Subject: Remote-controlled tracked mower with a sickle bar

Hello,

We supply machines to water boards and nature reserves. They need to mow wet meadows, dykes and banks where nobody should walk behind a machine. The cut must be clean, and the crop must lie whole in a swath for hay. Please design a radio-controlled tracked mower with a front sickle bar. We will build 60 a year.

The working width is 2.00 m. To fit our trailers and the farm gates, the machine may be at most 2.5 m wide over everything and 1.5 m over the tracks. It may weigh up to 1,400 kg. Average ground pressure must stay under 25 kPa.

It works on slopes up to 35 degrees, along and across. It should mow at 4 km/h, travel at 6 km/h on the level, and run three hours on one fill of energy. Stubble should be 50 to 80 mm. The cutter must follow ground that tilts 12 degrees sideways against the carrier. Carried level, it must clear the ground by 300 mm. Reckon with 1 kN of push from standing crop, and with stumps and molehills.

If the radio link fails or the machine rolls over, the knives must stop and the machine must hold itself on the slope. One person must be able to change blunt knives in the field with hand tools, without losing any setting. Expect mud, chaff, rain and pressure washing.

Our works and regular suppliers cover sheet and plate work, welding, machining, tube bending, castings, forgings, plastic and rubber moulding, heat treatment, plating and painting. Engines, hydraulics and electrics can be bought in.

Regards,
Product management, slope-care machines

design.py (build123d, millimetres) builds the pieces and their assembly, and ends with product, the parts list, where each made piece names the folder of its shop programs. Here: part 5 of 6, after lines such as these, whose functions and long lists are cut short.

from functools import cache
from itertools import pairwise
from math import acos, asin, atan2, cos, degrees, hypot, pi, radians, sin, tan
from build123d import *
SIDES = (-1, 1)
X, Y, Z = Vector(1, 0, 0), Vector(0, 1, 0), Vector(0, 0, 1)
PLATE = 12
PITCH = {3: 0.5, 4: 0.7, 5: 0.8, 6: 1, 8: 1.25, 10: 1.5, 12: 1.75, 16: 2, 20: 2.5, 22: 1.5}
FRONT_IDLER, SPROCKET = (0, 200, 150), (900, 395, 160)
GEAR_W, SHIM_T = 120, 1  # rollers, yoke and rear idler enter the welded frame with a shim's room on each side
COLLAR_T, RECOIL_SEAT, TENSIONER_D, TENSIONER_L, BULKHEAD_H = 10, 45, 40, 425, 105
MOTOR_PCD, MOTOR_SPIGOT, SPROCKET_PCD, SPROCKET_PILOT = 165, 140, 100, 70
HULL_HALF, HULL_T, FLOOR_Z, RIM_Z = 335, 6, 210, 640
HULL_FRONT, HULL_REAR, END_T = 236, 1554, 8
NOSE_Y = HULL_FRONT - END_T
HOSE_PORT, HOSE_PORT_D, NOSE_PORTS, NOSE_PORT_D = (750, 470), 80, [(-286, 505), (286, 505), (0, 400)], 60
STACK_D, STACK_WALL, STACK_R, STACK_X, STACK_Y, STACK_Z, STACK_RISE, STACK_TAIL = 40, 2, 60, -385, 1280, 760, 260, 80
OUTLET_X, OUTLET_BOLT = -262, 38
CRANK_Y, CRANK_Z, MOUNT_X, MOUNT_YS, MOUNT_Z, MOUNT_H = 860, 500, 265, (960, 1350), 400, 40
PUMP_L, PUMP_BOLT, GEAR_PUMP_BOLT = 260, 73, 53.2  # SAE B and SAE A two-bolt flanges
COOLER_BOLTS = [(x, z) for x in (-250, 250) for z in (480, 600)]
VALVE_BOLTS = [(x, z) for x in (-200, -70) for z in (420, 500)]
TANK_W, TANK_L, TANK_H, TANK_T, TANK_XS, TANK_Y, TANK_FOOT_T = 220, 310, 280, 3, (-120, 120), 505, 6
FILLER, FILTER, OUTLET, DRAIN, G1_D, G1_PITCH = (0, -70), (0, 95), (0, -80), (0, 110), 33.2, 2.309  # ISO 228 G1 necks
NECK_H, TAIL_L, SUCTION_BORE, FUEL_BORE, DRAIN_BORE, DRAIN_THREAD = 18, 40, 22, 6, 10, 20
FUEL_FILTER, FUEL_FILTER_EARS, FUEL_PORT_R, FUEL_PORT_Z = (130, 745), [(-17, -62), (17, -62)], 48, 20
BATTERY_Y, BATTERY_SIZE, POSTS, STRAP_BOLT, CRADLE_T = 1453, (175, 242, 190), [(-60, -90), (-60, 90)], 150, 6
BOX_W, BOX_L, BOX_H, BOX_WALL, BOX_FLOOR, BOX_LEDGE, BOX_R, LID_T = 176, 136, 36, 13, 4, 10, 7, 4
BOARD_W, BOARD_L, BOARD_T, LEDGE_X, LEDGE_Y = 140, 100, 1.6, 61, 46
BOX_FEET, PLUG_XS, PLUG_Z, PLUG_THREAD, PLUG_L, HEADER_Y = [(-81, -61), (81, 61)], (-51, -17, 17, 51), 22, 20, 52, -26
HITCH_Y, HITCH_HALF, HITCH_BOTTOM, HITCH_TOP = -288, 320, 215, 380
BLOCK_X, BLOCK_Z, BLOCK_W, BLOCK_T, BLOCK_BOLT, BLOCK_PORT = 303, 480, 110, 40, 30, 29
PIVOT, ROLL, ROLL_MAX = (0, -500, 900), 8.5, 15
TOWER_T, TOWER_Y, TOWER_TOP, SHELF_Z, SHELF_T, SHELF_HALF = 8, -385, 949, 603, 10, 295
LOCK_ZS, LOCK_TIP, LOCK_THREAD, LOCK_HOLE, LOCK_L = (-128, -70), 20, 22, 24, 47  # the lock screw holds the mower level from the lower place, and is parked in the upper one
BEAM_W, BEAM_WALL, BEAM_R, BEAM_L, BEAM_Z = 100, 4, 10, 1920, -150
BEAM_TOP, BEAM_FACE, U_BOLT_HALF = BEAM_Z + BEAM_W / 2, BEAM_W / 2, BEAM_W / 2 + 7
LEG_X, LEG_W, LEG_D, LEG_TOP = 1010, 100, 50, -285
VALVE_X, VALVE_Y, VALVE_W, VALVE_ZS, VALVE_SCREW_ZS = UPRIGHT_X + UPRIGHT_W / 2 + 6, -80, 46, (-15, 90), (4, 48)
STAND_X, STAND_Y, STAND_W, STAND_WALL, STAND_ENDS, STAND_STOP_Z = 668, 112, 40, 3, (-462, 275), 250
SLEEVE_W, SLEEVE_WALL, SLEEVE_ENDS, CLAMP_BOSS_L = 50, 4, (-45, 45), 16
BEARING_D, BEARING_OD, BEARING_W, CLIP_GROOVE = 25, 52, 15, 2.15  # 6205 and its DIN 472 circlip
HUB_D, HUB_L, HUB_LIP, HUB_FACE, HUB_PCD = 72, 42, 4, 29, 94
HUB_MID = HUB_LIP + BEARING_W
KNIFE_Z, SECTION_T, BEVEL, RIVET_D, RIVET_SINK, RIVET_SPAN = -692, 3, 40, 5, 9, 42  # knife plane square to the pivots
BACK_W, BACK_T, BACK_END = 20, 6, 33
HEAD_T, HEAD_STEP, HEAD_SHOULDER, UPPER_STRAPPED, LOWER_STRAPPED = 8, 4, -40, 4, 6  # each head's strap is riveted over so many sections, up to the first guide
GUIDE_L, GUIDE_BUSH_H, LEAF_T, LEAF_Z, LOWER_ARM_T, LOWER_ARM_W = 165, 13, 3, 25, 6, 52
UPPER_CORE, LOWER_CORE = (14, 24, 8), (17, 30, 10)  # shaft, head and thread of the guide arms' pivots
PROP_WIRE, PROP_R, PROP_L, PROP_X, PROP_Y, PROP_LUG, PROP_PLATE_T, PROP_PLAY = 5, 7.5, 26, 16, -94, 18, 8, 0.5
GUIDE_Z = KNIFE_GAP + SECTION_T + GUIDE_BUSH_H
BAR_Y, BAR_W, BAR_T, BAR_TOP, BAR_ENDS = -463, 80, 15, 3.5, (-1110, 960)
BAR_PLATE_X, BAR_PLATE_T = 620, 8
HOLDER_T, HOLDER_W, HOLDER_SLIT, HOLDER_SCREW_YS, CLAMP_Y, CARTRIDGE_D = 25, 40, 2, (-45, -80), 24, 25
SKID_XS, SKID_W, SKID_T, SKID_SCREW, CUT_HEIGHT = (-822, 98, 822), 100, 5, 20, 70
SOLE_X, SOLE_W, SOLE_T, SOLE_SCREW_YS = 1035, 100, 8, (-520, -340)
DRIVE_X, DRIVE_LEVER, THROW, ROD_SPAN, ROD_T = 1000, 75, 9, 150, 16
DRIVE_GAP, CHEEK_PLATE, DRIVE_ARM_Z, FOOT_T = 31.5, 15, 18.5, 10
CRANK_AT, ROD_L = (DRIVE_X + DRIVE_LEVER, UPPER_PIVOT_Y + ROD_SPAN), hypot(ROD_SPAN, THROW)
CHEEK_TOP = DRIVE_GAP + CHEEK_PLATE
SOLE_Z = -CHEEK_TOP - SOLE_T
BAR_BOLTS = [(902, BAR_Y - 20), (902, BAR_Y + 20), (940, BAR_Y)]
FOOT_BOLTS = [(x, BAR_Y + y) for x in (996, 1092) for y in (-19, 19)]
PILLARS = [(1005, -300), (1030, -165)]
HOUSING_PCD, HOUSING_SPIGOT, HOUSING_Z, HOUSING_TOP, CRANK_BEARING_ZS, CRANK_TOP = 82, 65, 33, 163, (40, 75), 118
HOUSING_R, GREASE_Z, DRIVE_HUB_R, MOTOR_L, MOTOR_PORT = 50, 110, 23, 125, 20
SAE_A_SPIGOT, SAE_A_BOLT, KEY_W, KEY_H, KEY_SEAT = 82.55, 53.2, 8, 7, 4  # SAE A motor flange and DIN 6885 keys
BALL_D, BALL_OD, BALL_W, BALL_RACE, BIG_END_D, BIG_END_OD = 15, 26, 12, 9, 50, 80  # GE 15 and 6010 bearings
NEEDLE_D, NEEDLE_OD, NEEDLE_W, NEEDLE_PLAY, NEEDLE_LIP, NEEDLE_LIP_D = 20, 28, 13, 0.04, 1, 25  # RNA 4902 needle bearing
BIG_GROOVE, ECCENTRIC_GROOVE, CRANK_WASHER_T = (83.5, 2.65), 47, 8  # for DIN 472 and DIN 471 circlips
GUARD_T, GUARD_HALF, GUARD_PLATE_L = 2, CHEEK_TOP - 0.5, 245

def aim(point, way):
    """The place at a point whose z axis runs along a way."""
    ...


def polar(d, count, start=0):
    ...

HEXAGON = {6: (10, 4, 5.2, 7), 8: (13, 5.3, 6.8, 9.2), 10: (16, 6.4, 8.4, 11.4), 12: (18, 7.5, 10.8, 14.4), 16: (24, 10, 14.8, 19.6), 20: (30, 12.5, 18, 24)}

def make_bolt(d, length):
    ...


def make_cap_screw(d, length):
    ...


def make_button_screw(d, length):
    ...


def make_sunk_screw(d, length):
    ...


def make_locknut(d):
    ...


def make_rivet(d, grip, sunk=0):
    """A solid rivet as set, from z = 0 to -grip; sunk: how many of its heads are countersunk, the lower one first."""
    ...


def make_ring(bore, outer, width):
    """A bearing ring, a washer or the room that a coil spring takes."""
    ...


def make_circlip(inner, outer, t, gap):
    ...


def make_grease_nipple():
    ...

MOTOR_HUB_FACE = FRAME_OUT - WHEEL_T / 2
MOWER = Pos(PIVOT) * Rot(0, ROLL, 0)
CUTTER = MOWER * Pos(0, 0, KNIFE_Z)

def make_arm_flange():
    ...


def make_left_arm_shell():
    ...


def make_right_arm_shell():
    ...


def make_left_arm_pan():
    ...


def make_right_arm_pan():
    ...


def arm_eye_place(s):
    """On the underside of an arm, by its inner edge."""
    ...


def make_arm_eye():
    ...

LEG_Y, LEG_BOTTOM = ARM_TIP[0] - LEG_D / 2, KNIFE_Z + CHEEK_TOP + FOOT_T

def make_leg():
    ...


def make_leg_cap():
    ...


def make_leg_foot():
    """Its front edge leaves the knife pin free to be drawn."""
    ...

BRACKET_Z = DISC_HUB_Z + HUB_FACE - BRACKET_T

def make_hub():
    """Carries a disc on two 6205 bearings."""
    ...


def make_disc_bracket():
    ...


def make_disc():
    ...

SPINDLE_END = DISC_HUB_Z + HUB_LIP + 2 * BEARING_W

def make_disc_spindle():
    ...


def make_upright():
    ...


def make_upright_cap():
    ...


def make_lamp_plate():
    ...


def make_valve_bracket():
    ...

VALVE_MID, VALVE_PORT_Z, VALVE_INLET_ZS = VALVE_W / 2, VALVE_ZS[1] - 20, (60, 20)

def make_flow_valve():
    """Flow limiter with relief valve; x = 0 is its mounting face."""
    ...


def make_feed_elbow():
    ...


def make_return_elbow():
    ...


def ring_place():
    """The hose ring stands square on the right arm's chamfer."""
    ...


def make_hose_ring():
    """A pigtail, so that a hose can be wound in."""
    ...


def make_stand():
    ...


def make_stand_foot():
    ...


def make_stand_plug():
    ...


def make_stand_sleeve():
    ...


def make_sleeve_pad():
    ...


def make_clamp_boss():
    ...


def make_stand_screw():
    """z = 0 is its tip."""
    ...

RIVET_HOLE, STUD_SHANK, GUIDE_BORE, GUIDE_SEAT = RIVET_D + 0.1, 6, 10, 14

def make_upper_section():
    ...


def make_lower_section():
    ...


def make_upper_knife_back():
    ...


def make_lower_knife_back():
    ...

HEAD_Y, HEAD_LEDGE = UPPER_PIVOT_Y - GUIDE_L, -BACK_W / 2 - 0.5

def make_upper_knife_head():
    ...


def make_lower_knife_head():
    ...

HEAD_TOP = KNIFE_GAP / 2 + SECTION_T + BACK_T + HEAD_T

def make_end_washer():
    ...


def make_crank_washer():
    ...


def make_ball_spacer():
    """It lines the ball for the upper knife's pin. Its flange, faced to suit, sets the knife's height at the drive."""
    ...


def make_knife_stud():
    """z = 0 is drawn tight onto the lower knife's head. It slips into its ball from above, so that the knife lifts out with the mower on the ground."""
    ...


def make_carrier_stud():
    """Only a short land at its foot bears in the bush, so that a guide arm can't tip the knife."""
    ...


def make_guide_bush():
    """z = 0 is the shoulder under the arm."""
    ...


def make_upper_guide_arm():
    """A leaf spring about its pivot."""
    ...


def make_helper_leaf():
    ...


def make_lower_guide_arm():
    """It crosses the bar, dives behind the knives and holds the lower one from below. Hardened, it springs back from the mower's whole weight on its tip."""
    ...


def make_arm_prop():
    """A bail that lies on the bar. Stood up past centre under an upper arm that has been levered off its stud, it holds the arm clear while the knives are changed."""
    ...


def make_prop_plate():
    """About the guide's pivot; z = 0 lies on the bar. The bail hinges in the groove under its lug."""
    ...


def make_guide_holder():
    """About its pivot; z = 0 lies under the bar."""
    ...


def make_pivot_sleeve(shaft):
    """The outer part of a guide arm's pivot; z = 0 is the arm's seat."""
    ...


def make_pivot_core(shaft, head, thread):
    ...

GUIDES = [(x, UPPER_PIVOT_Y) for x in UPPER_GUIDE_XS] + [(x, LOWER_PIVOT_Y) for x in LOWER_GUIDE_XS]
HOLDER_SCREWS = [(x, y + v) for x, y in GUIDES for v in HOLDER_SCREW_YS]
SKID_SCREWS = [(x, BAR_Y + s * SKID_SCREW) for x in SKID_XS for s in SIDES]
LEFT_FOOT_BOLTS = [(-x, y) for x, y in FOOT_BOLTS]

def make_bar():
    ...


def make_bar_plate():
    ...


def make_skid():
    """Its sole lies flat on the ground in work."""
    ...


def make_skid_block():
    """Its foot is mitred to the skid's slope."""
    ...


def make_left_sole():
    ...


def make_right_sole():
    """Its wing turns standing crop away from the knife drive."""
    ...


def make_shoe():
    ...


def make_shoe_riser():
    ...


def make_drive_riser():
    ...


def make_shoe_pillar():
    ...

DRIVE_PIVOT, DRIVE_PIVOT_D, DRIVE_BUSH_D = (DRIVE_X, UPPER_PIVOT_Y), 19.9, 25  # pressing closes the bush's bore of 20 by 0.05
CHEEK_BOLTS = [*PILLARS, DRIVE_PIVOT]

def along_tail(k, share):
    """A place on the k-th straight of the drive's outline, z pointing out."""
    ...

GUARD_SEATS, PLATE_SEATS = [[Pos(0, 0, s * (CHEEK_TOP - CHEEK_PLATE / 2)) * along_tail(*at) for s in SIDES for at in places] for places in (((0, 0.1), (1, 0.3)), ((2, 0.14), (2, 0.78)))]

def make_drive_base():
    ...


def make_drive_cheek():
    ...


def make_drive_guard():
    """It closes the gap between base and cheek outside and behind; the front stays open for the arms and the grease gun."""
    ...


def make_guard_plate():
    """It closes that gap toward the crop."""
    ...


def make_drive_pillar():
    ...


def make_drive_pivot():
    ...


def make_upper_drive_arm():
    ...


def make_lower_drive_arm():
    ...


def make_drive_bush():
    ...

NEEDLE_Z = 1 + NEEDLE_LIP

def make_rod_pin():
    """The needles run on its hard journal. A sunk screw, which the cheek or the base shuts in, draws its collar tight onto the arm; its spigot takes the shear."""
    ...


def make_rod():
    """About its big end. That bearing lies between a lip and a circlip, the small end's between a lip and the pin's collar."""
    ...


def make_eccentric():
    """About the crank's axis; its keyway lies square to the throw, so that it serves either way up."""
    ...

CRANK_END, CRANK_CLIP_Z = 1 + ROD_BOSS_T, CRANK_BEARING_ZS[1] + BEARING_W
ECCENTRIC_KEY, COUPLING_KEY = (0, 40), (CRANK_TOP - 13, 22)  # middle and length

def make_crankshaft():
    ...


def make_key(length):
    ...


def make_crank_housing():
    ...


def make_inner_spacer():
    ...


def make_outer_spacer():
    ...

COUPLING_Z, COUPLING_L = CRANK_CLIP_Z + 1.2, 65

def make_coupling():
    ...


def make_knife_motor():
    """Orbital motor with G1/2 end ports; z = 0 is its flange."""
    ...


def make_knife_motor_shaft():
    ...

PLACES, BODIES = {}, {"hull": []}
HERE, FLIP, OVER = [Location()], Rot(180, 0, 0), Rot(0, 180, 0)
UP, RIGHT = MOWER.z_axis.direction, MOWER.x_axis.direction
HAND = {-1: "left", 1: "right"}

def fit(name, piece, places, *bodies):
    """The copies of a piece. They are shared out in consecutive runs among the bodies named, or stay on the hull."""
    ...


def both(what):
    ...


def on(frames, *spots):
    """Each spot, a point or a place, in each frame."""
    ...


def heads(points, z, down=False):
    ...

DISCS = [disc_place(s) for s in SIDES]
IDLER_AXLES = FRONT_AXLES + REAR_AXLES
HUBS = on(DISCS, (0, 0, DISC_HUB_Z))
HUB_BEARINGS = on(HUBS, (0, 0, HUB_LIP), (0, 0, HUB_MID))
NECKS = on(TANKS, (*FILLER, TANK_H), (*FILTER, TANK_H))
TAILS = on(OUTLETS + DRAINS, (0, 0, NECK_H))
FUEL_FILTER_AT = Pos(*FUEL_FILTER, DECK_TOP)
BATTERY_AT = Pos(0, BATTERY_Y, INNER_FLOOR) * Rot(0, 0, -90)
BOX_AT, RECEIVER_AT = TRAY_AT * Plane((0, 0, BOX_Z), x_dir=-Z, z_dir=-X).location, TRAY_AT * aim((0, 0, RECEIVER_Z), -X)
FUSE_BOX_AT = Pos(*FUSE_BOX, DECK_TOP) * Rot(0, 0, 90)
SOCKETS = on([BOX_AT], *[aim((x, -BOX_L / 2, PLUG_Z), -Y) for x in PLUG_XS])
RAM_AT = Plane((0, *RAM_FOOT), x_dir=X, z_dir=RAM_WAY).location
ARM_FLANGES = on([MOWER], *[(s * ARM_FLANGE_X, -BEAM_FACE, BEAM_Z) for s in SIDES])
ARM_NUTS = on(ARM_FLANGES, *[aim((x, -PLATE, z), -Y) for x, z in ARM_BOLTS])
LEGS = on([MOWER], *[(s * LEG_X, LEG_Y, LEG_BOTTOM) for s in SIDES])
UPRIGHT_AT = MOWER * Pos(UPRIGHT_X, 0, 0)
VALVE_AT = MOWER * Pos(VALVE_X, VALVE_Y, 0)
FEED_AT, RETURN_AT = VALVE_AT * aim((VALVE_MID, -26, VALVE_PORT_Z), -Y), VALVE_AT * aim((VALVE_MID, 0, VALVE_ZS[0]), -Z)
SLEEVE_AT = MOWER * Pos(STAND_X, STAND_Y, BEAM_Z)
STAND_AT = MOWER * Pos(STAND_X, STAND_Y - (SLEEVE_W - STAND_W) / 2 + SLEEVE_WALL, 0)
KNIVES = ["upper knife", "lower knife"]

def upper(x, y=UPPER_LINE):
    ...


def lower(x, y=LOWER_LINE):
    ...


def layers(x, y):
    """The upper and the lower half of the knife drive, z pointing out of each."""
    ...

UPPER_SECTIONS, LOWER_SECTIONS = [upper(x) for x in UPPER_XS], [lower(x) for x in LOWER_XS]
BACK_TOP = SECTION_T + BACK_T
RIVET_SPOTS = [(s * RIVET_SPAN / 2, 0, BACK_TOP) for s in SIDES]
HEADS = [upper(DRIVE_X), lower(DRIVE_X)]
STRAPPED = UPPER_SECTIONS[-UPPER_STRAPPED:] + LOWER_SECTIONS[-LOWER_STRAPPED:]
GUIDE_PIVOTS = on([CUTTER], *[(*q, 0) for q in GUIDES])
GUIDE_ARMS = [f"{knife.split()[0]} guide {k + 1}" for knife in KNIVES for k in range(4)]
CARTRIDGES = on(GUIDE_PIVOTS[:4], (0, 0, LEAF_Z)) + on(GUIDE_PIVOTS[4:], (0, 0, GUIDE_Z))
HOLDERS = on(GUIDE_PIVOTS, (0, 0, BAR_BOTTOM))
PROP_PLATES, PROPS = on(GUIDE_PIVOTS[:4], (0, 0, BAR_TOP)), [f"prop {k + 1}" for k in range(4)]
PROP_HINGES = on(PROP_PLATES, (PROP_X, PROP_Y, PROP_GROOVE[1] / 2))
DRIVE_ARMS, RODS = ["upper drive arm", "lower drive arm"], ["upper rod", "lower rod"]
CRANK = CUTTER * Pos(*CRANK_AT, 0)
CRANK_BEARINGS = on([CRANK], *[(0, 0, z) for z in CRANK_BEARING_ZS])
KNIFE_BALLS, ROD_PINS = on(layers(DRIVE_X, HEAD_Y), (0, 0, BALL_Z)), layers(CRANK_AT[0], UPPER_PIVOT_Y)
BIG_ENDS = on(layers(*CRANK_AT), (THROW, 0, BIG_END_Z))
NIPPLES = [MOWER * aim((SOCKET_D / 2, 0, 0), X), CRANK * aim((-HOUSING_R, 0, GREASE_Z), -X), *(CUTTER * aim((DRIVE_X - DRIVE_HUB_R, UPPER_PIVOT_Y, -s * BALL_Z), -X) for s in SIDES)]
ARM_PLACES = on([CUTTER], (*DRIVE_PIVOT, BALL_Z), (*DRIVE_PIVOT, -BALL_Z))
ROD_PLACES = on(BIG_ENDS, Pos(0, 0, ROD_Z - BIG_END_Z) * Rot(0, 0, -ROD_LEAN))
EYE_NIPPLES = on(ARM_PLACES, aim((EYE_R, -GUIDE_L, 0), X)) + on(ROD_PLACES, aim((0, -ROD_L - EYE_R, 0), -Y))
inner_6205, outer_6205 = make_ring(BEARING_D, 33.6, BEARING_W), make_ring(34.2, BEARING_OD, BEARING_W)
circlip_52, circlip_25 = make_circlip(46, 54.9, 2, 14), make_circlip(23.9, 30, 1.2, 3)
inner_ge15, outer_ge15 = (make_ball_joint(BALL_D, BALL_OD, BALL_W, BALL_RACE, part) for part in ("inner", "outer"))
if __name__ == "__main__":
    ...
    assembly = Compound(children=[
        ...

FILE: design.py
        *fit("Arm flange", make_arm_flange(), ARM_FLANGES + on(ARM_FLANGES, (0, BEAM_W + PLATE, 0)), "mower"),  # Arm flange
        *fit("Arm bolt", make_bolt(16, 150), on(ARM_NUTS, Pos(0, 0, -BEAM_W - 2 * PLATE) * FLIP), "mower"),  # Arm bolt
        *fit("Arm washer", make_ring(17, 30, 3), ARM_NUTS, "mower"),  # Arm washer
        *fit("Arm nut", make_locknut(16), on(ARM_NUTS, (0, 0, 3)), "mower"),  # Arm nut
        *fit("Left arm shell", make_left_arm_shell(), [MOWER], "mower"),  # Left arm shell
        *fit("Right arm shell", make_right_arm_shell(), [MOWER], "mower"),  # Right arm shell
        *fit("Left arm pan", make_left_arm_pan(), [MOWER], "mower"),  # Left arm pan
        *fit("Right arm pan", make_right_arm_pan(), [MOWER], "mower"),  # Right arm pan
        *fit("Arm eye", make_arm_eye(), [arm_eye_place(s) for s in SIDES], "mower"),  # Arm eye
        *fit("Leg", make_leg(), LEGS, "mower"),  # Leg
        *fit("Leg cap", make_leg_cap(), on(LEGS, (0, 0, LEG_TOP - LEG_BOTTOM)), "mower"),  # Leg cap
        *fit("Leg foot", make_leg_foot(), on([CUTTER * Pos(0, 0, CHEEK_TOP + FOOT_T / 2)], OVER, (0, 0, 0)), "mower"),  # Leg foot
        *fit("Disc bracket", make_disc_bracket(), on(DISCS, (0, 0, BRACKET_Z)), "mower"),  # Disc bracket
        *fit("Hub", make_hub(), HUBS, "mower"),  # Hub
        *fit("Hub bearing outer ring", outer_6205, HUB_BEARINGS, "mower"),  # Hub bearing outer ring
        *fit("Hub bearing inner ring", inner_6205, HUB_BEARINGS, *both("disc")),  # Hub bearing inner ring
        *fit("Hub circlip", circlip_52, on(HUBS, (0, 0, HUB_MID + BEARING_W)), "mower"),  # Hub circlip
        *fit("Disc hub screw", make_cap_screw(10, 20), on(DISCS, *heads(polar(HUB_PCD, 4, 45), BRACKET_Z, down=True)), "mower"),  # Disc hub screw
        *fit("Disc spindle", make_disc_spindle(), DISCS, *both("disc")),  # Disc spindle
        *fit("Disc", make_disc(), DISCS, *both("disc")),  # Disc
        *fit("Disc washer", make_ring(13, 37, 3), on(DISCS, FLIP), *both("disc")),  # Disc washer
        *fit("End washer", make_end_washer(), on(DISCS, (0, 0, SPINDLE_END)), *both("disc")),  # End washer
        *fit("Disc bolt", make_bolt(12, 25), on(DISCS, Pos(0, 0, -3) * FLIP, (0, 0, SPINDLE_END + 4)), *both("disc")),  # Disc bolt
        *fit("Upright", make_upright(), [UPRIGHT_AT * Pos(0, 0, BEAM_TOP)], "mower"),  # Upright
        *fit("Upright cap", make_upright_cap(), [UPRIGHT_AT], "mower"),  # Upright cap
        *fit("Lamp plate", make_lamp_plate(), [UPRIGHT_AT], "mower"),  # Lamp plate
        *fit("Valve bracket", make_valve_bracket(), [MOWER], "mower"),  # Valve bracket
        *fit("Flow valve", make_flow_valve(), [VALVE_AT], "mower"),  # Flow valve
        *fit("Flow valve bolt", make_bolt(8, 80), on([VALVE_AT], *[aim((VALVE_W, 0, z), X) for z in VALVE_SCREW_ZS]), "mower"),  # Flow valve bolt
        *fit("Flow valve nut", make_locknut(8), on([VALVE_AT], *[aim((-6, 0, z), -X) for z in VALVE_SCREW_ZS]), "mower"),  # Flow valve nut
        *fit("Feed elbow", make_feed_elbow(), [FEED_AT], "mower"),  # Feed elbow
        *fit("Return elbow", make_return_elbow(), [RETURN_AT], "mower"),  # Return elbow
        *fit("Hose ring", make_hose_ring(), [ring_place()], "mower"),  # Hose ring
        *fit("Sleeve pad", make_sleeve_pad(), [MOWER * Pos(STAND_X, 0, BEAM_Z)], "mower"),  # Sleeve pad
        *fit("Stand sleeve", make_stand_sleeve(), [SLEEVE_AT], "mower"),  # Stand sleeve
        *fit("Clamp boss", make_clamp_boss(), [SLEEVE_AT * aim((0, SLEEVE_W / 2, 0), Y)], "mower"),  # Clamp boss
        *fit("Stand", make_stand(), [STAND_AT], "stand"),  # Stand
        *fit("Stand foot", make_stand_foot(), [STAND_AT * Pos(0, 0, STAND_ENDS[0])], "stand"),  # Stand foot
        *fit("Stand plug", make_stand_plug(), [STAND_AT * Pos(0, 0, STAND_ENDS[1])], "stand"),  # Stand plug
        *fit("Stand bolt", make_bolt(8, 50), [STAND_AT * aim((-STAND_W / 2, 0, STAND_STOP_Z), -X)], "stand"),  # Stand bolt
        *fit("Stand nut", make_locknut(8), [STAND_AT * aim((STAND_W / 2, 0, STAND_STOP_Z), X)], "stand"),  # Stand nut
        *fit("Stand screw", make_stand_screw(), [STAND_AT * aim((0, STAND_W / 2, BEAM_Z), Y)], "stand screw"),  # Stand screw
        *fit("Bar", make_bar(), [CUTTER], "mower"),  # Bar
        *fit("Bar plate", make_bar_plate(), [CUTTER * Pos(BAR_PLATE_X, BAR_Y, BAR_TOP)], "mower"),  # Bar plate
        *fit("Bar plate bolt", make_bolt(10, 20), [CUTTER * Pos(BAR_PLATE_X, BAR_Y, BAR_TOP + BAR_PLATE_T)], "mower"),  # Bar plate bolt
        *fit("Guide holder", make_guide_holder(), HOLDERS, "mower"),  # Guide holder
        *fit("Arm prop", make_arm_prop(), PROP_HINGES, *PROPS),  # Arm prop
        *fit("Prop plate", make_prop_plate(), PROP_PLATES, "mower"),  # Prop plate
        *fit("Holder screw", make_cap_screw(10, 40), on([CUTTER], *heads(HOLDER_SCREWS[:8], BAR_TOP + PROP_PLATE_T), *heads(HOLDER_SCREWS[8:], BAR_TOP)), "mower"),  # Holder screw
        *fit("Clamp screw", make_cap_screw(8, 35), on(HOLDERS, aim((HOLDER_W / 2, CLAMP_Y, -HOLDER_T / 2), X)), "mower"),  # Clamp screw
        *fit("Rubber pivot sleeve", make_pivot_sleeve(UPPER_CORE[0]), CARTRIDGES[:4], "mower"),  # Rubber pivot sleeve
        *fit("Rubber pivot core", make_pivot_core(*UPPER_CORE), CARTRIDGES[:4], *GUIDE_ARMS[:4]),  # Rubber pivot core
        *fit("Pivot bearing sleeve", make_pivot_sleeve(LOWER_CORE[0]), CARTRIDGES[4:], "mower"),  # Pivot bearing sleeve
        *fit("Pivot bearing core", make_pivot_core(*LOWER_CORE), CARTRIDGES[4:], *GUIDE_ARMS[4:]),  # Pivot bearing core
        *fit("Upper guide arm", make_upper_guide_arm(), GUIDE_PIVOTS[:4], *GUIDE_ARMS[:4]),  # Upper guide arm
        *fit("Helper leaf", make_helper_leaf(), GUIDE_PIVOTS[:4], *GUIDE_ARMS[:4]),  # Helper leaf
        *fit("Lower guide arm", make_lower_guide_arm(), GUIDE_PIVOTS[4:], *GUIDE_ARMS[4:]),  # Lower guide arm
        *fit("Guide screw", make_button_screw(8, 20), on(CARTRIDGES[:4], (0, 0, 2 * LEAF_T)), *GUIDE_ARMS[:4]),  # Guide screw
        *fit("Guide bolt", make_bolt(10, 20), on(CARTRIDGES[4:], (0, 0, LOWER_ARM_T)), *GUIDE_ARMS[4:]),  # Guide bolt
        *fit("Guide bush", make_guide_bush(), on(GUIDE_PIVOTS[:4], (0, -GUIDE_L, GUIDE_Z)) + on(GUIDE_PIVOTS[4:], Pos(0, -GUIDE_L, -GUIDE_Z) * FLIP), *GUIDE_ARMS),  # Guide bush
        *fit("Upper knife back", make_upper_knife_back(), [upper(0) * Pos(0, 0, SECTION_T + BACK_T / 2)], KNIVES[0]),  # Upper knife back
        *fit("Lower knife back", make_lower_knife_back(), [lower(0) * Pos(0, 0, SECTION_T + BACK_T / 2) * OVER], KNIVES[1]),  # Lower knife back
        *fit("Upper section", make_upper_section(), UPPER_SECTIONS, KNIVES[0]),  # Upper section
        *fit("Lower section", make_lower_section(), LOWER_SECTIONS, KNIVES[1]),  # Lower section
        *fit("Upper rivet", make_rivet(RIVET_HOLE, BACK_TOP, sunk=1), on(UPPER_SECTIONS[:-UPPER_STRAPPED], *RIVET_SPOTS), KNIVES[0]),  # Upper rivet
        *fit("Lower rivet", make_rivet(RIVET_HOLE, BACK_TOP, sunk=1), on(LOWER_SECTIONS[:-LOWER_STRAPPED], *RIVET_SPOTS), KNIVES[1]),  # Lower rivet

        *fit("Carrier stud", make_carrier_stud(), [knife(x, y - GUIDE_L) for knife, (x, y) in zip([upper] * 4 + [lower] * 4, GUIDES)], *KNIVES),  # Carrier stud
        *fit("Upper knife head", make_upper_knife_head(), on(HEADS[:1], (0, 0, BACK_TOP)), KNIVES[0]),  # Upper knife head
        *fit("Lower knife head", make_lower_knife_head(), on(HEADS[1:], (0, 0, BACK_TOP)), KNIVES[1]),  # Lower knife head
        *fit("Head rivet", make_rivet(RIVET_HOLE, BACK_TOP + HEAD_T, sunk=2), on(on(STRAPPED, *RIVET_SPOTS), (0, 0, HEAD_T)), *KNIVES[:1] * UPPER_STRAPPED, *KNIVES[1:] * LOWER_STRAPPED),  # Head rivet
        *fit("Ball spacer", make_ball_spacer(), on(layers(DRIVE_X, HEAD_Y)[:1], (0, 0, HEAD_TOP)), KNIVES[0]),  # Ball spacer
        *fit("Knife pin", make_cap_screw(12, 25), on(KNIFE_BALLS[:1], (0, 0, BALL_W / 2)), KNIVES[0]),  # Knife pin
        *fit("Knife stud", make_knife_stud(), on(layers(DRIVE_X, HEAD_Y)[1:], (0, 0, HEAD_TOP)), KNIVES[1]),  # Knife stud
        *fit("Ball joint inner ring", inner_ge15, KNIFE_BALLS, *KNIVES),  # Ball joint inner ring
        *fit("Ball joint outer ring", outer_ge15, KNIFE_BALLS, *DRIVE_ARMS),  # Ball joint outer ring
        *fit("Skid", make_skid(), on([CUTTER], *[(x, 0, 0) for x in SKID_XS]), "mower"),  # Skid
        *fit("Skid block", make_skid_block(), on([CUTTER], *[(x, 0, 0) for x in SKID_XS]), "mower"),  # Skid block
        *fit("Skid bolt", make_bolt(10, 30), on([CUTTER], *heads(SKID_SCREWS, BAR_TOP)), "mower"),  # Skid bolt
        *fit("Left sole", make_left_sole(), [CUTTER * Pos(-SOLE_X, 0, 0)], "mower"),  # Left sole
        *fit("Right sole", make_right_sole(), [CUTTER * Pos(SOLE_X, 0, 0)], "mower"),  # Right sole
        *fit("Sole screw", make_sunk_screw(8, 20), on([CUTTER], *heads([(s * SOLE_X, y) for s in SIDES for y in SOLE_SCREW_YS], SOLE_Z + 0.3, down=True)), "mower"),  # Sole screw
        *fit("Shoe", make_shoe(), [CUTTER], "mower"),  # Shoe
        *fit("Shoe riser", make_shoe_riser(), [CUTTER], "mower"),  # Shoe riser
        *fit("Shoe pillar", make_shoe_pillar(), on([CUTTER], *heads(LEFT_FOOT_BOLTS, BAR_TOP)), "mower"),  # Shoe pillar
        *fit("Foot screw", make_cap_screw(12, 100), on([CUTTER], *heads(LEFT_FOOT_BOLTS + FOOT_BOLTS[2:], CHEEK_TOP + FOOT_T)), "mower"),  # Foot screw
        *fit("Short foot screw", make_cap_screw(12, 25), on([CUTTER], *heads(FOOT_BOLTS[:2], CHEEK_TOP + FOOT_T)), "mower"),  # Short foot screw
        *fit("Drive base", make_drive_base(), [CUTTER], "mower"),  # Drive base
        *fit("Drive riser", make_drive_riser(), [CUTTER], "mower"),  # Drive riser
        *fit("Bar screw", make_cap_screw(12, 50), on([CUTTER], *heads(BAR_BOLTS, BAR_TOP)), "mower"),  # Bar screw
        *fit("Drive pillar", make_drive_pillar(), on([CUTTER], *heads(PILLARS + FOOT_BOLTS[2:], -DRIVE_GAP)), "mower"),  # Drive pillar
        *fit("Drive pivot", make_drive_pivot(), [CUTTER * Pos(*DRIVE_PIVOT, -DRIVE_GAP)], "mower"),  # Drive pivot
        *fit("Drive cheek", make_drive_cheek(), [CUTTER], "mower"),  # Drive cheek
        *fit("Cheek screw", make_cap_screw(12, 90), on([CUTTER], *heads(CHEEK_BOLTS, CHEEK_TOP)), "mower"),  # Cheek screw
        *fit("Drive guard", make_drive_guard(), [CUTTER], "mower"),  # Drive guard
        *fit("Guard plate", make_guard_plate(), [CUTTER * along_tail(2, 0)], "mower"),  # Guard plate
        *fit("Guard screw", make_button_screw(6, 12), on(on([CUTTER], *GUARD_SEATS, *PLATE_SEATS), (0, 0, GUARD_T)), "mower"),  # Guard screw
        *fit("Upper drive arm", make_upper_drive_arm(), on(ARM_PLACES[:1], OVER), DRIVE_ARMS[0]),  # Upper drive arm
        *fit("Lower drive arm", make_lower_drive_arm(), ARM_PLACES[1:], DRIVE_ARMS[1]),  # Lower drive arm
        *fit("Drive bush", make_drive_bush(), layers(*DRIVE_PIVOT), *DRIVE_ARMS),  # Drive bush
        *fit("Rod pin", make_rod_pin(), ROD_PINS, *DRIVE_ARMS),  # Rod pin
        *fit("Rod pin screw", make_sunk_screw(10, 20), on(ROD_PINS, (0, 0, DRIVE_ARM_Z + PLATE - 0.3)), *DRIVE_ARMS),  # Rod pin screw
        *fit("Rod", make_rod(), ROD_PLACES, *RODS),  # Rod
        *fit("Big end outer ring", make_ring(60.6, BIG_END_OD, ROD_T), BIG_ENDS, *RODS),  # Big end outer ring
        *fit("Big end inner ring", make_ring(BIG_END_D, 60, ROD_T), BIG_ENDS, "crank"),  # Big end inner ring
        *fit("Big end circlip", make_circlip(70, BIG_GROOVE[0] - 0.1, 2.5, 20), on(BIG_ENDS, (0, 0, ROD_T)), *RODS),  # Big end circlip
        *fit("Small end bearing", make_ring(NEEDLE_D + NEEDLE_PLAY, NEEDLE_OD, NEEDLE_W), on(ROD_PINS, (0, 0, NEEDLE_Z)), *RODS),  # Small end bearing
        *fit("Eccentric circlip", make_circlip(ECCENTRIC_GROOVE, 57, 2, 4), on(BIG_ENDS, (0, 0, ROD_T)), "crank"),  # Eccentric circlip
        *fit("Eye nipple", make_grease_nipple(), EYE_NIPPLES, *DRIVE_ARMS, *RODS),  # Eye nipple
        *fit("Eccentric", make_eccentric(), layers(*CRANK_AT), "crank"),  # Eccentric
        *fit("Crankshaft", make_crankshaft(), [CRANK], "crank"),  # Crankshaft
        *fit("Eccentric key", make_key(ECCENTRIC_KEY[1]), [CRANK * Pos(0, 0, ECCENTRIC_KEY[0])], "crank"),  # Eccentric key
        *fit("Coupling key", make_key(COUPLING_KEY[1]), [CRANK * Pos(0, 0, COUPLING_KEY[0])], "crank"),  # Coupling key
        *fit("Crank washer", make_crank_washer(), [CRANK * Pos(0, 0, -CRANK_END) * FLIP], "crank"),  # Crank washer
        *fit("Crank bolt", make_bolt(10, 25), [CRANK * Pos(0, 0, -CRANK_END - CRANK_WASHER_T) * FLIP], "crank"),  # Crank bolt
        *fit("Crank housing", make_crank_housing(), [CRANK], "mower"),  # Crank housing
        *fit("Housing screw", make_button_screw(8, 30), on([CRANK], *heads(polar(HOUSING_PCD, 4, 45), DRIVE_GAP, down=True)), "mower"),  # Housing screw
        *fit("Crank bearing outer ring", outer_6205, CRANK_BEARINGS, "mower"),  # Crank bearing outer ring
        *fit("Crank bearing inner ring", inner_6205, CRANK_BEARINGS, "crank"),  # Crank bearing inner ring
        *fit("Outer spacer", make_outer_spacer(), on(CRANK_BEARINGS[:1], (0, 0, BEARING_W)), "mower"),  # Outer spacer
        *fit("Inner spacer", make_inner_spacer(), on(CRANK_BEARINGS[:1], (0, 0, BEARING_W)), "crank"),  # Inner spacer
        *fit("Housing circlip", circlip_52, [CRANK * Pos(0, 0, CRANK_BEARING_ZS[0] - 2)], "mower"),  # Housing circlip
        *fit("Crank circlip", circlip_25, [CRANK * Pos(0, 0, CRANK_CLIP_Z)], "crank"),  # Crank circlip
        *fit("Coupling", make_coupling(), [CRANK * Pos(0, 0, COUPLING_Z)], "crank"),  # Coupling
        *fit("Grease nipple", make_grease_nipple(), NIPPLES, "mower", "mower", *DRIVE_ARMS),  # Grease nipple
        *fit("Knife motor", make_knife_motor(), [CRANK * Pos(0, 0, HOUSING_TOP)], "mower"),  # Knife motor
        *fit("Knife motor shaft", make_knife_motor_shaft(), [CRANK * Pos(0, 0, HOUSING_TOP)], "crank"),  # Knife motor shaft
        *fit("Knife motor screw", make_cap_screw(12, 30), on([CRANK], *[(0, s * SAE_A_BOLT, HOUSING_TOP + 15) for s in SIDES]), "mower"),  # Knife motor screw
    ])

    # ------------------------------------------------------------ The product

    ORANGE, BLUE, BLACK, ZINC = "#d9661f paint", "#1f2f7a paint", "#1c1f20 paint", "zinc steel"
    S235, S355, SHEET, C45, WEAR = "mild steel S235", "structural steel S355", "steel DC01", "steel C45", "wear steel 450 HB"

    def made(material, finish, *names, **more):
        return {name: {"folder": name.lower().replace(" ", "_").replace("-", "_"), "material": material, "finish": finish, **more} for name in names}

    def standard(sizes, *names, **more):
        return {name: {"bought": sizes, **more} for name in names}

    def unit(what, finish, grams, material="steel", **more):
        return {"bought": what, "finish": finish, "grams": grams, "material": material, **more}

    def threads(d, points, way, depth, male=False, pitch=None):
        return [{"male": male, "d": d, "pitch": pitch or PITCH[d], "from": list(p), "to": list(Vector(p) + way * depth)} for p in points]

    def copies(name, *numbers):
        return [f"{name}-{k}" for k in numbers or range(1, len(PLACES[name]) + 1)]

    def share(name, k, among):
        """The k-th of so many equal shares of a piece's copies."""
        each = len(PLACES[name]) // among
        return copies(name)[k * each:(k + 1) * each]

    def place(copy):
        name, _, number = copy.rpartition("-")
        return PLACES[name][int(number) - 1]

    def joined(how, first, *others):
        """Each of the others, a copy or all copies of a piece, with the first."""
        return [[first, copy, how] for other in others for copy in (copies(other) if other in PLACES else [other])]

    def paired(how, first, second):
        """The copies of one piece, shared out in turn among those of another."""
        first, second = (copies(c) if isinstance(c, str) else c for c in (first, second))
        return [[copy, second[k * len(second) // len(first)], how] for k, copy in enumerate(first)]

    def names(what):
        return what if isinstance(what, list) else copies(what) if what in PLACES else [what]

    def put(what, way=1, travel=150):
        """One step for each direction; way 1 or -1 is along each copy's own z axis."""
        steps = {}
        for copy in names(what):
            steps.setdefault(tuple(round(v, 6) for v in (way if isinstance(way, Vector) else place(copy).z_axis.direction * way)), []).append(copy)
        return [{"put": some, "from": list(direction), "travel": travel} for direction, some in steps.items()]

    def screw(*whats, travel=45):
        return [step for what in whats for step in put(what, 1, travel)]

    def lead(what, *moves):
        return [{"put": names(what), "path": [list(move) for move in moves]}]

    def start(*whats):
        return [{"put": [copy for what in whats for copy in names(what)]}]

    def group(name, *steps):
        return [{"group": name, "steps": [step for some in steps for step in some]}]

    def hinge(name, parent, at, axis, **more):
        return {"name": name, "type": "hinge", "on": parent, "moves": name, "at": list(at.position if isinstance(at, Location) else at), "axis": list(axis), **more}

    def slide(name, parent, at, axis, span, **more):
        return {**hinge(name, parent, at, axis, **more), "type": "slide", "range": span}

    def hub_steps(k):
        """Two bearings and their circlip go into hub k."""
        way = HUBS[k - 1].z_axis.direction
        return [*(step for n in (2 * k - 1, 2 * k) for step in put([f"Hub bearing outer ring-{n}", f"Hub bearing inner ring-{n}"], way, 50)), *put(f"Hub circlip-{k}", way, 20)]

    def idler_steps(k, wheel, n):
        out, inner, outer = IDLER_AXLES[k - 1].z_axis.direction, *([f"Idler bearing {ring} ring-{m}" for ring in ("outer", "inner")] for m in (2 * k - 1, 2 * k))
        return group(f"idler {k}", start(f"Idler hub-{k}"), put(f"{wheel} idler-{n}", -out, 65), screw(share("Idler screw", k - 1, 4), f"Idler nipple-{k}"), put(inner, -out, 30), put(f"Cone spacer-{k}", out, 80),
                     put(f"Cone shim-{k}", out, 30), put(outer, out, 30), put(share("Idler seal", k - 1, 4), -1, 20), screw(share(f"{wheel} axle sleeve", n - 1, 2)))

    def axle_steps(k, bushes):
        """The axle goes in from outside, through the frame and the idler that is held in it."""
        return put(f"Idler axle-{k}", 1, 160) + screw(bushes, share("Axle washer", k - 1, 4), share("Idler bolt", k - 1, 4))

    def track_steps(k, s):
        n, out, rollers = k + 1, X * s, range(4 * k + 1, 4 * k + 5)
        return group(
            f"{HAND[s]} track unit", start(f"Inner frame plate-{n}"), put(share("Bulkhead", k, 2), out), put(f"Outer frame plate-{n}", out), put(f"Frame cover-{n}", Z, 300),
            *[put([f"Roller axle-{r}", f"Roller-{r}"], -Z, 120) + put(share("Roller shim", r - 1, 8), -Z, 60) + screw(share("Axle bolt", r - 1, 8)) for r in rollers],
            idler_steps(n + 2, "Rear", n), put(f"@idler {n + 2}", Y, 200), put(f"Rear axle shim-{n}", Y, 80), axle_steps(n + 2, f"Slide bush-{n + 4}"),
            group(f"{HAND[s]} recoil", start(f"Yoke-{n}"), put(f"Tensioner-{n}", Y, 30), screw(f"Tensioner bolt-{n}"), put(f"Recoil spring-{n}", Y, 400)),
            put(f"@{HAND[s]} recoil", -Y, 710), lead(f"Tensioner nut-{n}", Y * 75, Z * -200), idler_steps(n, "Front", n), put(f"@idler {n}", -Y, 250), axle_steps(n, share("Slide bush", k, 3)),
            put([f"Travel motor-{n}", f"Travel motor hub-{n}"], -out, 120), screw(share("Travel motor screw", k, 2)),
            lead(f"Sprocket-{n}", out * 27, Z * 340), screw(share("Sprocket screw", k, 2), travel=80),
            [{"put": [f"Track-{n}"], "in_place": "wound"}])  # the endless track is levered over the wheels with the tensioner let down

    def tank_steps(k):
        n = k + 1
        return group(f"tank {n}", start(f"Tank shell-{n}"), put(copies("Tank neck", n + 4, n + 6), -Z, 30), put(share("Tank foot", k, 2), -Z, 40), put(f"Tank baffle-{n}", Z, 290), put(f"Tank cover-{n}", Z, 300),
                     put(copies("Tank neck", 2 * n - 1, 2 * n, n + 8), 1, 30), *[put(copy, X * s) for copy, s in zip(share("Tank side", k, 2), SIDES)],
                     screw(("Suction tail", "Fuel tail")[k], f"Drain tail-{n}", f"Sight glass-{n}", travel=60))

    def arm_steps(k, s):
        n, out, hand = k + 1, DISCS[k].z_axis.direction, HAND[s].capitalize()
        return group(
            f"{HAND[s]} arm", start(f"Arm flange-{n}"), put(f"{hand} arm shell", -Y), put(f"{hand} arm pan", -UP, 250), put(f"Arm eye-{n}", -UP, 30), put(f"Leg-{n}", -Y), put(f"Leg cap-{n}", UP), put(f"Leg foot-{n}", -UP),
            put(f"Disc bracket-{n}", -Y), put("Hose ring", UP) if s > 0 else [],
            group(f"disc hub {n}", start(f"Hub-{n}"), hub_steps(n)), put(f"@disc hub {n}", out, 60), screw(share("Disc hub screw", k, 2)),
            put(f"Disc spindle-{n}", -out, 70), put(f"End washer-{n}", out, 20), screw(f"Disc bolt-{2 * n}"))

    def knife_steps(which, k, way):
        hand = which.capitalize()
        return group(f"{which} knife", start(f"{hand} knife back"), put(f"{hand} section", -way, 30), put(f"{hand} rivet", -way, 20), put(share("Carrier stud", k, 2), way, 20),
                     put(f"{hand} knife head", way, 20), put([copy for copy in copies("Head rivet") if copy in BODIES[KNIVES[k]]], -way, 28), screw("Knife stud") if k else [])

    def drive_arm_steps(n, way):
        """An arm with its bush, pin, ball joint, rod and eccentric."""
        return group(
            DRIVE_ARMS[n - 1] + " set", start(DRIVE_ARMS[n - 1].capitalize()), put([f"Drive bush-{n}", f"Rod pin-{n}"], -way, 30), screw(f"Rod pin screw-{n}", f"Grease nipple-{n + 2}", f"Eye nipple-{n}"),
            put([f"Ball joint outer ring-{n}", f"Ball joint inner ring-{n}"], -way, 20), put("Ball spacer", -way, 20) if n == 1 else [],
            group(RODS[n - 1] + " set", start(f"Rod-{n}"), put(f"Small end bearing-{n}", way, 20), screw(f"Eye nipple-{n + 2}"),
                  put([f"Big end outer ring-{n}", f"Big end inner ring-{n}"], way, 25), put(f"Big end circlip-{n}", way, 12), put(f"Eccentric-{n}", -way, 30), put(f"Eccentric circlip-{n}", way, 12)),
            put(f"@{RODS[n - 1]} set", -way, 40))

    def guide_steps(n):
        arm = f"Upper guide arm-{n}" if n <= 4 else f"Lower guide arm-{n - 4}"
        return [*group(f"guide {n}", start(arm), put(f"Guide bush-{n}", -UP if n <= 4 else UP, 20)), *put(f"@guide {n}", UP, 60)]

    def laid(body, *corners, frame=Location(), bend=70):
        """The stations of a hose or cable that runs past corners, each bend beginning so far before its corner."""
        points = [(frame * Pos(q)).position for q in corners]
        stations = []
        for k, (a, b) in enumerate(pairwise(points)):
            way, first, last = (b - a).normalized(), k == 0, k == len(points) - 2
            back = min(bend, (b - a).length / (2 - first - last or 1))
            ends = [a if first else a + way * back, b if last else b - way * back]
            if stations:
                before, pull = Vector(stations[-1][1]), 2 * cos(radians(way.get_angle(Vector(stations[-1][2]))) / 2)
                stations.append([body, list((before + a * pull + ends[0]) / (2 + pull)), list((ends[0] - before).normalized())])
            stations += [[body, list(p), list(way)] for p in ends[:1 + ((ends[1] - ends[0]).length > 8)]]
        stations[-1][1] = list(points[-1])
        return stations

    def line(d, *stretches, finish="black rubber"):
        return {"d": d, "finish": finish, "through": [station for stretch in stretches for station in stretch]}

    def hose(d, *corners):
        return line(d, laid("hull", *corners, bend=5 * d))

    def wire(d, *corners, finish="black plastic"):
        return line(d, laid("hull", *corners, bend=5 * d), finish=finish)

    def travel_hose(s, d, x, y, z, radius, *lead_in):
        """Out through the hull's side and square onto the travel motor."""
        way = Vector(0, y - SPROCKET[0], z - SPROCKET[1]).normalized()
        return hose(d, *lead_in, (s * x, y, z), Vector(s * x, *SPROCKET[:2]) + way * radius)

    def lift_hose(z, x, turn):
        port = [(RAM_AT * Pos(0, y, z)).position for y in (42, 52)]
        return line(LINE, laid("lift cylinder", *port), laid("hull", (x, NOSE_Y, 408), (x, turn, 414), (-50, turn, 414), bend=5 * LINE))

    def block_port(s, u):
        """Up out of a coupling block; u = 1 is its outer port."""
        return s * (BLOCK_X + u * 22), HITCH_Y - BLOCK_T / 2, BLOCK_Z + BLOCK_W / 2 + 28

    def carrier_hose(s, d, *inside):
        """From a coupling block in a bow over the lift and in through the nose."""
        x, z = NOSE_PORTS[s > 0]
        return line(d, laid("lift", block_port(s, 1), (s * 345, -305, 665), (s * 345, -160, 645), bend=80), laid("hull", (x, 170, z), *inside, bend=5 * HOSE))

    def valve_hose(k, *from_block):
        """Back from the tower in a slack loop that takes the whole roll, and forward into the flow valve."""
        x, z = VALVE_X + VALVE_MID, VALVE_INLET_ZS[k]
        loop = [(420, 580, z - 222), (435, 690, z - 222), (x + 55, 690, z - 190), (x, 200, z), (x, VALVE_Y + 56, z)]
        return line(HOSE, laid("lift", *from_block, bend=90), laid("mower", *loop, frame=MOWER, bend=90))

    def motor_hose(s, *corners):
        """From the flow valve through the ring and down the right arm."""
        port = Vector(CRANK_AT[0] + s * MOTOR_PORT, CRANK_AT[1], KNIFE_Z + HOUSING_TOP + MOTOR_L + 20)
        return line(HOSE, laid("mower", *corners, port + Z * 65, port, frame=MOWER, bend=90))

    def loom(k, d, turn, *corners, beside=0):
        """Out of the controller's k-th plug, and straight on as far as y = turn."""
        x, y, z = (SOCKETS[k] * Pos(beside, 0, PLUG_L)).position
        return wire(d, (x, y, z), (x, turn, z), *corners)

    def pigtail(x):
        """From a panel socket to its header on the board."""
        return line(5, [["hull", list((BOX_AT * Pos(x, y, z)).position), list(-Y)] for y, z in ((12 - BOX_L / 2, PLUG_Z), (HEADER_Y, BOX_LEDGE + BOARD_T + 4))], finish="black plastic")

    def fuse_wire(d, across, up, run, *corners, **more):
        """Out of the fuse box's back, and straight on as far as y = run."""
        x, y, z = (FUSE_BOX_AT * Pos(58, -across, up)).position
        return wire(d, (x, y, z), (x, run, z), *corners, **more)

    HOSE, SLEEVED, LINE = 20, 32, 12  # the pressure hose from the carrier wears a burst sleeve
    PLUS, MINUS = [(BATTERY_AT * Pos(*q, BATTERY_SIZE[2] - 5)).position for q in POSTS]
    RECEIVER = (RECEIVER_AT * Pos(58, 0, 20)).position
    SUCTION, FUEL, *DRAIN_TIPS = [(tail * Pos(0, 0, TAIL_L)).position for tail in TAILS]
    FUEL_IN, FUEL_OUT = [FUEL_FILTER_AT.position + Z * FUEL_PORT_Z + way * FUEL_PORT_R for way in (X, Y)]
    FILTER_PORT, SENDER = (NECKS[1] * Pos(0, 40, NECK_H + 33)).position, (NECKS[3] * Pos(0, 0, NECK_H + 11)).position
    PORT_X, COOLER_FACE = 253, HULL_REAR - 80
    RED = "#b3201a plastic"
    ENGINE = "three-cylinder diesel engine 29 kW with 12 V starter, alternator, glow plugs, energise-to-run fuel solenoid, throttle actuator, air filter, muffler and sensors"
    TAPER = "taper roller bearing 30206 30 x 62 x 17.25"
    TRAVEL = "hydraulic travel motor with planetary gearbox 1:25 and spring-applied brake 1400 N m"
    KNIFE_MOTOR, RAM = "orbital hydraulic motor 32 cm3, SAE A flange, 25 mm keyed shaft", "hydraulic cylinder 50 bore, 30 rod, 160 bar, with greased bushes in its eyes"
    HOOD_HINGE, LATCH, ROLLER = "torque hinge 8 N m with stop", "rubber draw latch", "sealed track roller 110"
    RUBBER_PIVOT, BEARING_PIVOT = "rubber torsion pivot 25 x 56", "sealed pivot bearing 25 x 56"
    GE25, GE15, BIG_END = "spherical plain bearing GE 25 ES-2RS", "spherical plain bearing GE 15 ES-2RS", "ball bearing 6010-2RS C3 50 x 80 x 16"
    TANK_THREAD = dict(threads=threads(G1_D, [(0, 0, 0)], -Z, 15, male=True, pitch=G1_PITCH))
    ELBOW_THREAD = dict(threads=threads(22, [(0, 0, 0)], -Z, 11, male=True))
    ROLL_RANGE = [-ROLL_MAX - ROLL, ROLL_MAX - ROLL]
    STAND_RANGE = [BEAM_Z + SLEEVE_ENDS[1] - STAND_STOP_Z + HEXAGON[8][0] / 2, BEAM_Z + SLEEVE_ENDS[0] - STAND_ENDS[0]]

    product = {
        "name": "Remote-controlled tracked mower with portal sickle bar",
        "yearly": 60,
        "pieces": {
            **made(S355, ORANGE, "Front plate", "Nose rib", "Rear plate", "Cross tube", "Cross flange", "Hoop pad", "Deck lug", "Lift lug", "Ram foot lug", "Inner frame plate", "Outer frame plate", "Bulkhead", "Frame cover",
                   "Lift arm", "Lift tube", "Ram eye lug"),
            **made(S235, ORANGE, "Tub", "Engine bracket", "Rear hatch", "Deck", "Deck bearer", "Tray", "Lift wrap"),
            **made(SHEET, ORANGE, "Engine hood", "Side cover"),
            **made("aluminium 5052-H32", ORANGE, "Nose hood", "Nose panel"),
            **made(SHEET, BLACK, "Nose grille", "Rear grille", "Drive guard", "Guard plate"),
            **made(S235, BLACK, "Top bar", "Hoop", "Hoop foot", "Hoop cap", "Tank shell", "Tank cover", "Tank side", "Tank baffle", "Tank foot", "Tower", "Guide holder"),
            **made(S235, BLACK, "Tank neck", threads=threads(G1_D, [(0, 0, NECK_H)], -Z, NECK_H + TANK_T, pitch=G1_PITCH)),
            **made(S355, BLACK, "Hitch plate", "Block rib", "Hitch stud", "Adapter plate", "Tower cheek", "Tower foot", "Shelf", "Tower rib", "Tower stiffener", "Tower cap", "Spring anchor", "Bar plate",
                   "Shoe", "Shoe riser", "Drive base", "Drive riser", "Yoke", "Cheek boss", "Buffer seat", "Upper knife head", "Lower knife head"),
            **made("alloy steel 42CrMo4", BLACK, "Bar", "Lower guide arm"),
            **made(WEAR, BLACK, "Sprocket", "Front idler", "Rear idler", "Left sole", "Right sole"),
            **made(S355, BLUE, "Beam", "Beam cap", "Arm flange", "Leg", "Leg cap", "Leg foot", "Disc bracket", "Upright", "Lamp plate", "Valve bracket", "Sleeve pad", "Stand sleeve", "Clamp boss",
                   "Tie plate", "Tie rib"),
            **made(S235, BLUE, "Left arm shell", "Right arm shell", "Left arm pan", "Right arm pan", "Upright cap", "Hose ring", "Arm eye"),
            **made(S235, ZINC, "Battery cradle", "Battery strap", "Pendulum legs", "U-bolt", "Disc", "Stand", "Stand foot", "Spring spacer", "Shoe pillar", "Drive pillar", "End washer", "Skid block"),
            **made(S355, ZINC, "Pivot plate", "Pivot boss", "Pendulum housing", "Saddle", "Spring post", "Spring link", "Drive cheek", "Upper drive arm", "Lower drive arm", "Pendulum gusset", "Axle washer", "Crank washer", "Prop plate"),
            **made(SHEET, ZINC, "Roller shim"),
            **made(WEAR, ZINC, "Skid"),
            **made(C45, ZINC, "Hub", "Idler hub", "Cone spacer", "Front axle sleeve", "Rear axle sleeve", "Slide bush", "Lift pin", "Ram pin", "Bearing retainer", "Disc spindle", "Tie bush"),
            **made("alloy steel 42CrMo4", ZINC, "Pivot pin", "Idler axle"),
            **made("alloy steel 42CrMo4", ZINC, "Lock screw", threads=threads(LOCK_THREAD, [(0, 0, 0)], -Z, TOWER_T + PLATE, male=True)),
            **made("alloy steel 42CrMo4", "blackened steel", "Crankshaft"),
            **made("case-hardening steel 16MnCr5", "blackened steel", "Drive pivot", "Carrier stud", "Guide bush", "Rod pin", "Knife stud"),
            **made(C45, "blackened steel", "Eccentric", "Coupling", "Inner spacer", "Outer spacer", "Ball spacer", "Upper section", "Lower section"),
            **made(C45, BLACK, "Upper knife back", "Lower knife back"),
            **made("spring steel", "#b9a577 paint", "Upper guide arm", "Helper leaf"),
            **made("spring steel", BLACK, "Recoil spring"),
            **made("spring steel", ZINC, "Balance spring"),
            **made("stainless steel 304", "stainless steel", "Heat shield", "Shield tab", "Arm prop"),
            **made("stainless steel 304", BLACK, "Exhaust stack", "Exhaust flange"),
            **made("phosphor bronze", "bronze", "Lift bush", "Drive bush"),
            **made("aluminium 6061-T6", "aluminium", "Crank housing", "Controller box"),
            **made("aluminium 7075-T6", "aluminium", "Rod"),
            **made("aluminium 5052-H32", "aluminium", "Controller lid", "Roof vent", "Flank strip"),
            **made("HDPE", "#129a5e plastic", "Slide strip", "Tie pad"),
            **made("rubber EPDM", "black rubber", "Top buffer"),
            **made("FR4", "green plastic", "Controller board"),
            "Track": unit("rubber track 270 x 72 x 47 links with steel cords and cores, an endless toothed belt", "black rubber", 67000, "rubber"),
            "Travel motor": unit(TRAVEL, BLACK, 17000),
            "Travel motor hub": unit(TRAVEL, BLACK, 6500, threads=threads(12, [(*q, MOTOR_HUB_FACE) for q in polar(SPROCKET_PCD, 6)], -Z, 25)),
            "Roller axle": unit(ROLLER, BLACK, 650, threads=[t for s in SIDES for t in threads(12, [(0, 0, s * GEAR_W / 2)], Z * -s, 24)]),
            "Roller": unit(ROLLER, BLACK, 3700),
            "Tensioner": unit("grease track tensioner 40 x 425, 50 of stroke, with a barrel of 50 as recoil stop", ZINC, 5900,
                              threads=threads(12, [(0, 0, 0)], Z, 24) + threads(TENSIONER_D, [(0, 0, TENSIONER_L)], -Z, 70, male=True, pitch=1.5)),
            "Tensioner nut": unit("self-locking shaft nut M40 x 1.5", ZINC, 150, threads=threads(TENSIONER_D, [(0, 0, 0)], Z, 16, pitch=1.5)),
            "Idler bearing outer ring": unit(TAPER, "steel", 75),
            "Idler bearing inner ring": unit(TAPER, "steel", 155),
            "Idler seal": unit("shaft seal DIN 3760 AS 40 x 62 x 7", "black rubber", 18, "rubber NBR"),
            "Cone shim": unit("shim ring DIN 988 30 x 42, as a pack picked to suit", "steel", 3),
            "Rear axle shim": unit("shim ring DIN 988 30 x 42 x 1", "steel", 5),
            "Engine": unit(ENGINE, "#5b6166 paint", 155000, "cast iron", threads=threads(12, [(s * PUMP_BOLT, 0, 0) for s in SIDES], Y, 25)),
            "Engine fan": unit(ENGINE, "black plastic", 700, "PA6"),
            "Air filter": unit(ENGINE, "black plastic", 2200, "PP"),
            "Muffler": unit(ENGINE, "blackened steel", 5000, threads=threads(8, [(OUTLET_X, STACK_Y - CRANK_Y + s * OUTLET_BOLT, STACK_Z - CRANK_Z) for s in SIDES], X, 18)),
            "Engine mount": unit("rubber engine mount 60 x 40, M10", "black rubber", 260, "rubber",
                                 threads=threads(10, [(0, 0, 0)], -Z, 12, male=True) + threads(10, [(0, 0, MOUNT_H)], -Z, 17)),
            "Travel pump": unit("tandem variable piston pump 2 x 18 cm3 with four 12 V 1.2 A proportional coils", BLACK, 26000, "cast iron",
                                threads=threads(12, [(s * GEAR_PUMP_BOLT, -PUMP_L, 0) for s in SIDES], Y, 25)),
            "Tool pump": unit("double gear pump 11 + 4 cm3, 30 l/min to the tool", "aluminium", 5500, "aluminium"),
            "Cooler": unit("combined water and oil cooler 550 x 490 with fan cowl and 2 bar cold-oil bypass", BLACK, 20000, "aluminium", threads=threads(8, [(x, 0, z) for x, z in COOLER_BOLTS], -Y, 20)),
            "Valve bank": unit("valve bank with relief valves for lift (with load holding and float), tool and brakes, 12 V 1.2 A coils", ZINC, 13000, threads=threads(8, [(x, 0, z) for x, z in VALVE_BOLTS], Y, 20)),
            "Battery": unit("starter battery 12 V 60 Ah", "black plastic", 15000, "PP"),
            "Main fuse": unit("battery terminal clamp with cover and 50 A fuse", RED, 120, "PA6"),
            "Fuse box": unit("sealed fuse and relay box 12 V, 15 A fuses, main, starter, glow and stop relays", "black plastic", 400, "PA6"),
            "Receiver": unit("radio receiver 2.4 GHz, 12 V, CAN, with two safety stop relays and tilt switch", "#e0b020 plastic", 350, "PA6"),
            "Panel socket": unit("M23 panel socket M20 x 1.5, 12 poles of 8 A, IP67, each in a keying of its own", "nickel", 45, "brass",
                                 threads=threads(PLUG_THREAD, [(0, 0, 0)], -Z, 12, male=True, pitch=1.5) + threads(23, [(0, 0, 20)], -Z, 12, male=True, pitch=1)),
            "Loom plug": unit("M23 cable plug, 12 poles of 8 A, IP67, keyed to its socket", "nickel", 75, "brass", threads=threads(23, [(0, 0, 9)], Z, 11, pitch=1)),
            "Lid seal": unit("O-ring 165 x 2", "black rubber", 2, "rubber NBR"),
            "Suction tail": unit("hose tail G1 for a 25 hose, with standpipe, strainer and bonded seal", ZINC, 240, **TANK_THREAD),
            "Fuel tail": unit("hose tail G1 for an 8 hose, with standpipe, strainer and bonded seal", ZINC, 230, **TANK_THREAD),
            "Drain tail": unit("hose tail G1 for a 13 hose, with bonded seal", ZINC, 210, **TANK_THREAD),
            "Drain valve": unit("drain valve M20 x 1.5 with a tail for a 13 hose", ZINC, 100, threads=threads(DRAIN_THREAD, [(0, 0, 0)], -Z, HULL_T + 2, male=True, pitch=1.5)),
            "Fuel filter": unit("diesel filter 10 micron with water separator, drain and shut-off cock, 60 l/h", "aluminium", 650, "aluminium"),
            "Filler cap": unit("vented filler cap G1", "black plastic", 90, "PA6", **TANK_THREAD),
            "Return filter": unit("tank-top return filter G1, 60 l/min", "aluminium", 900, "aluminium", **TANK_THREAD),
            "Fuel sender": unit("fuel level sender G1, 12 V", "aluminium", 250, "aluminium", **TANK_THREAD),

            "Sight glass": unit("oil sight glass G1, with seal", "aluminium", 45, "aluminium", **TANK_THREAD),
            "Pre-cleaner": unit("air pre-cleaner 140 with hose clip, for a 60 stack", "#3c3f42 plastic", 450, "PP"),
            "Antenna": unit("stub antenna 2.4 GHz, M12", "black plastic", 40, "PA6", threads=threads(12, [(0, 0, 0)], -Z, 16, male=True)),
            "Stop button": unit("emergency stop button 22 mm, 12 V 16 A", "#c0281e plastic", 60, "PA6", threads=threads(22, [(0, 0, 0)], -Z, 14, male=True)),
            "Key switch": unit("key switch 22 mm, 12 V 10 A", "black plastic", 50, "PA6", threads=threads(22, [(0, 0, 0)], -Z, 14, male=True)),
            "Panel nut": unit("panel nut M22 x 1.5", "black plastic", 4, "PA6", threads=threads(22, [(0, 0, 0)], Z, 7)),
            "Hinge base": unit(HOOD_HINGE, BLACK, 110),
            "Hinge leaf": unit(HOOD_HINGE, BLACK, 95),
            "Latch base": unit(LATCH, BLACK, 80),
            "Latch": unit(LATCH, "black rubber", 50, "rubber"),
            "Latch keeper": unit("keeper for a rubber draw latch", BLACK, 55),
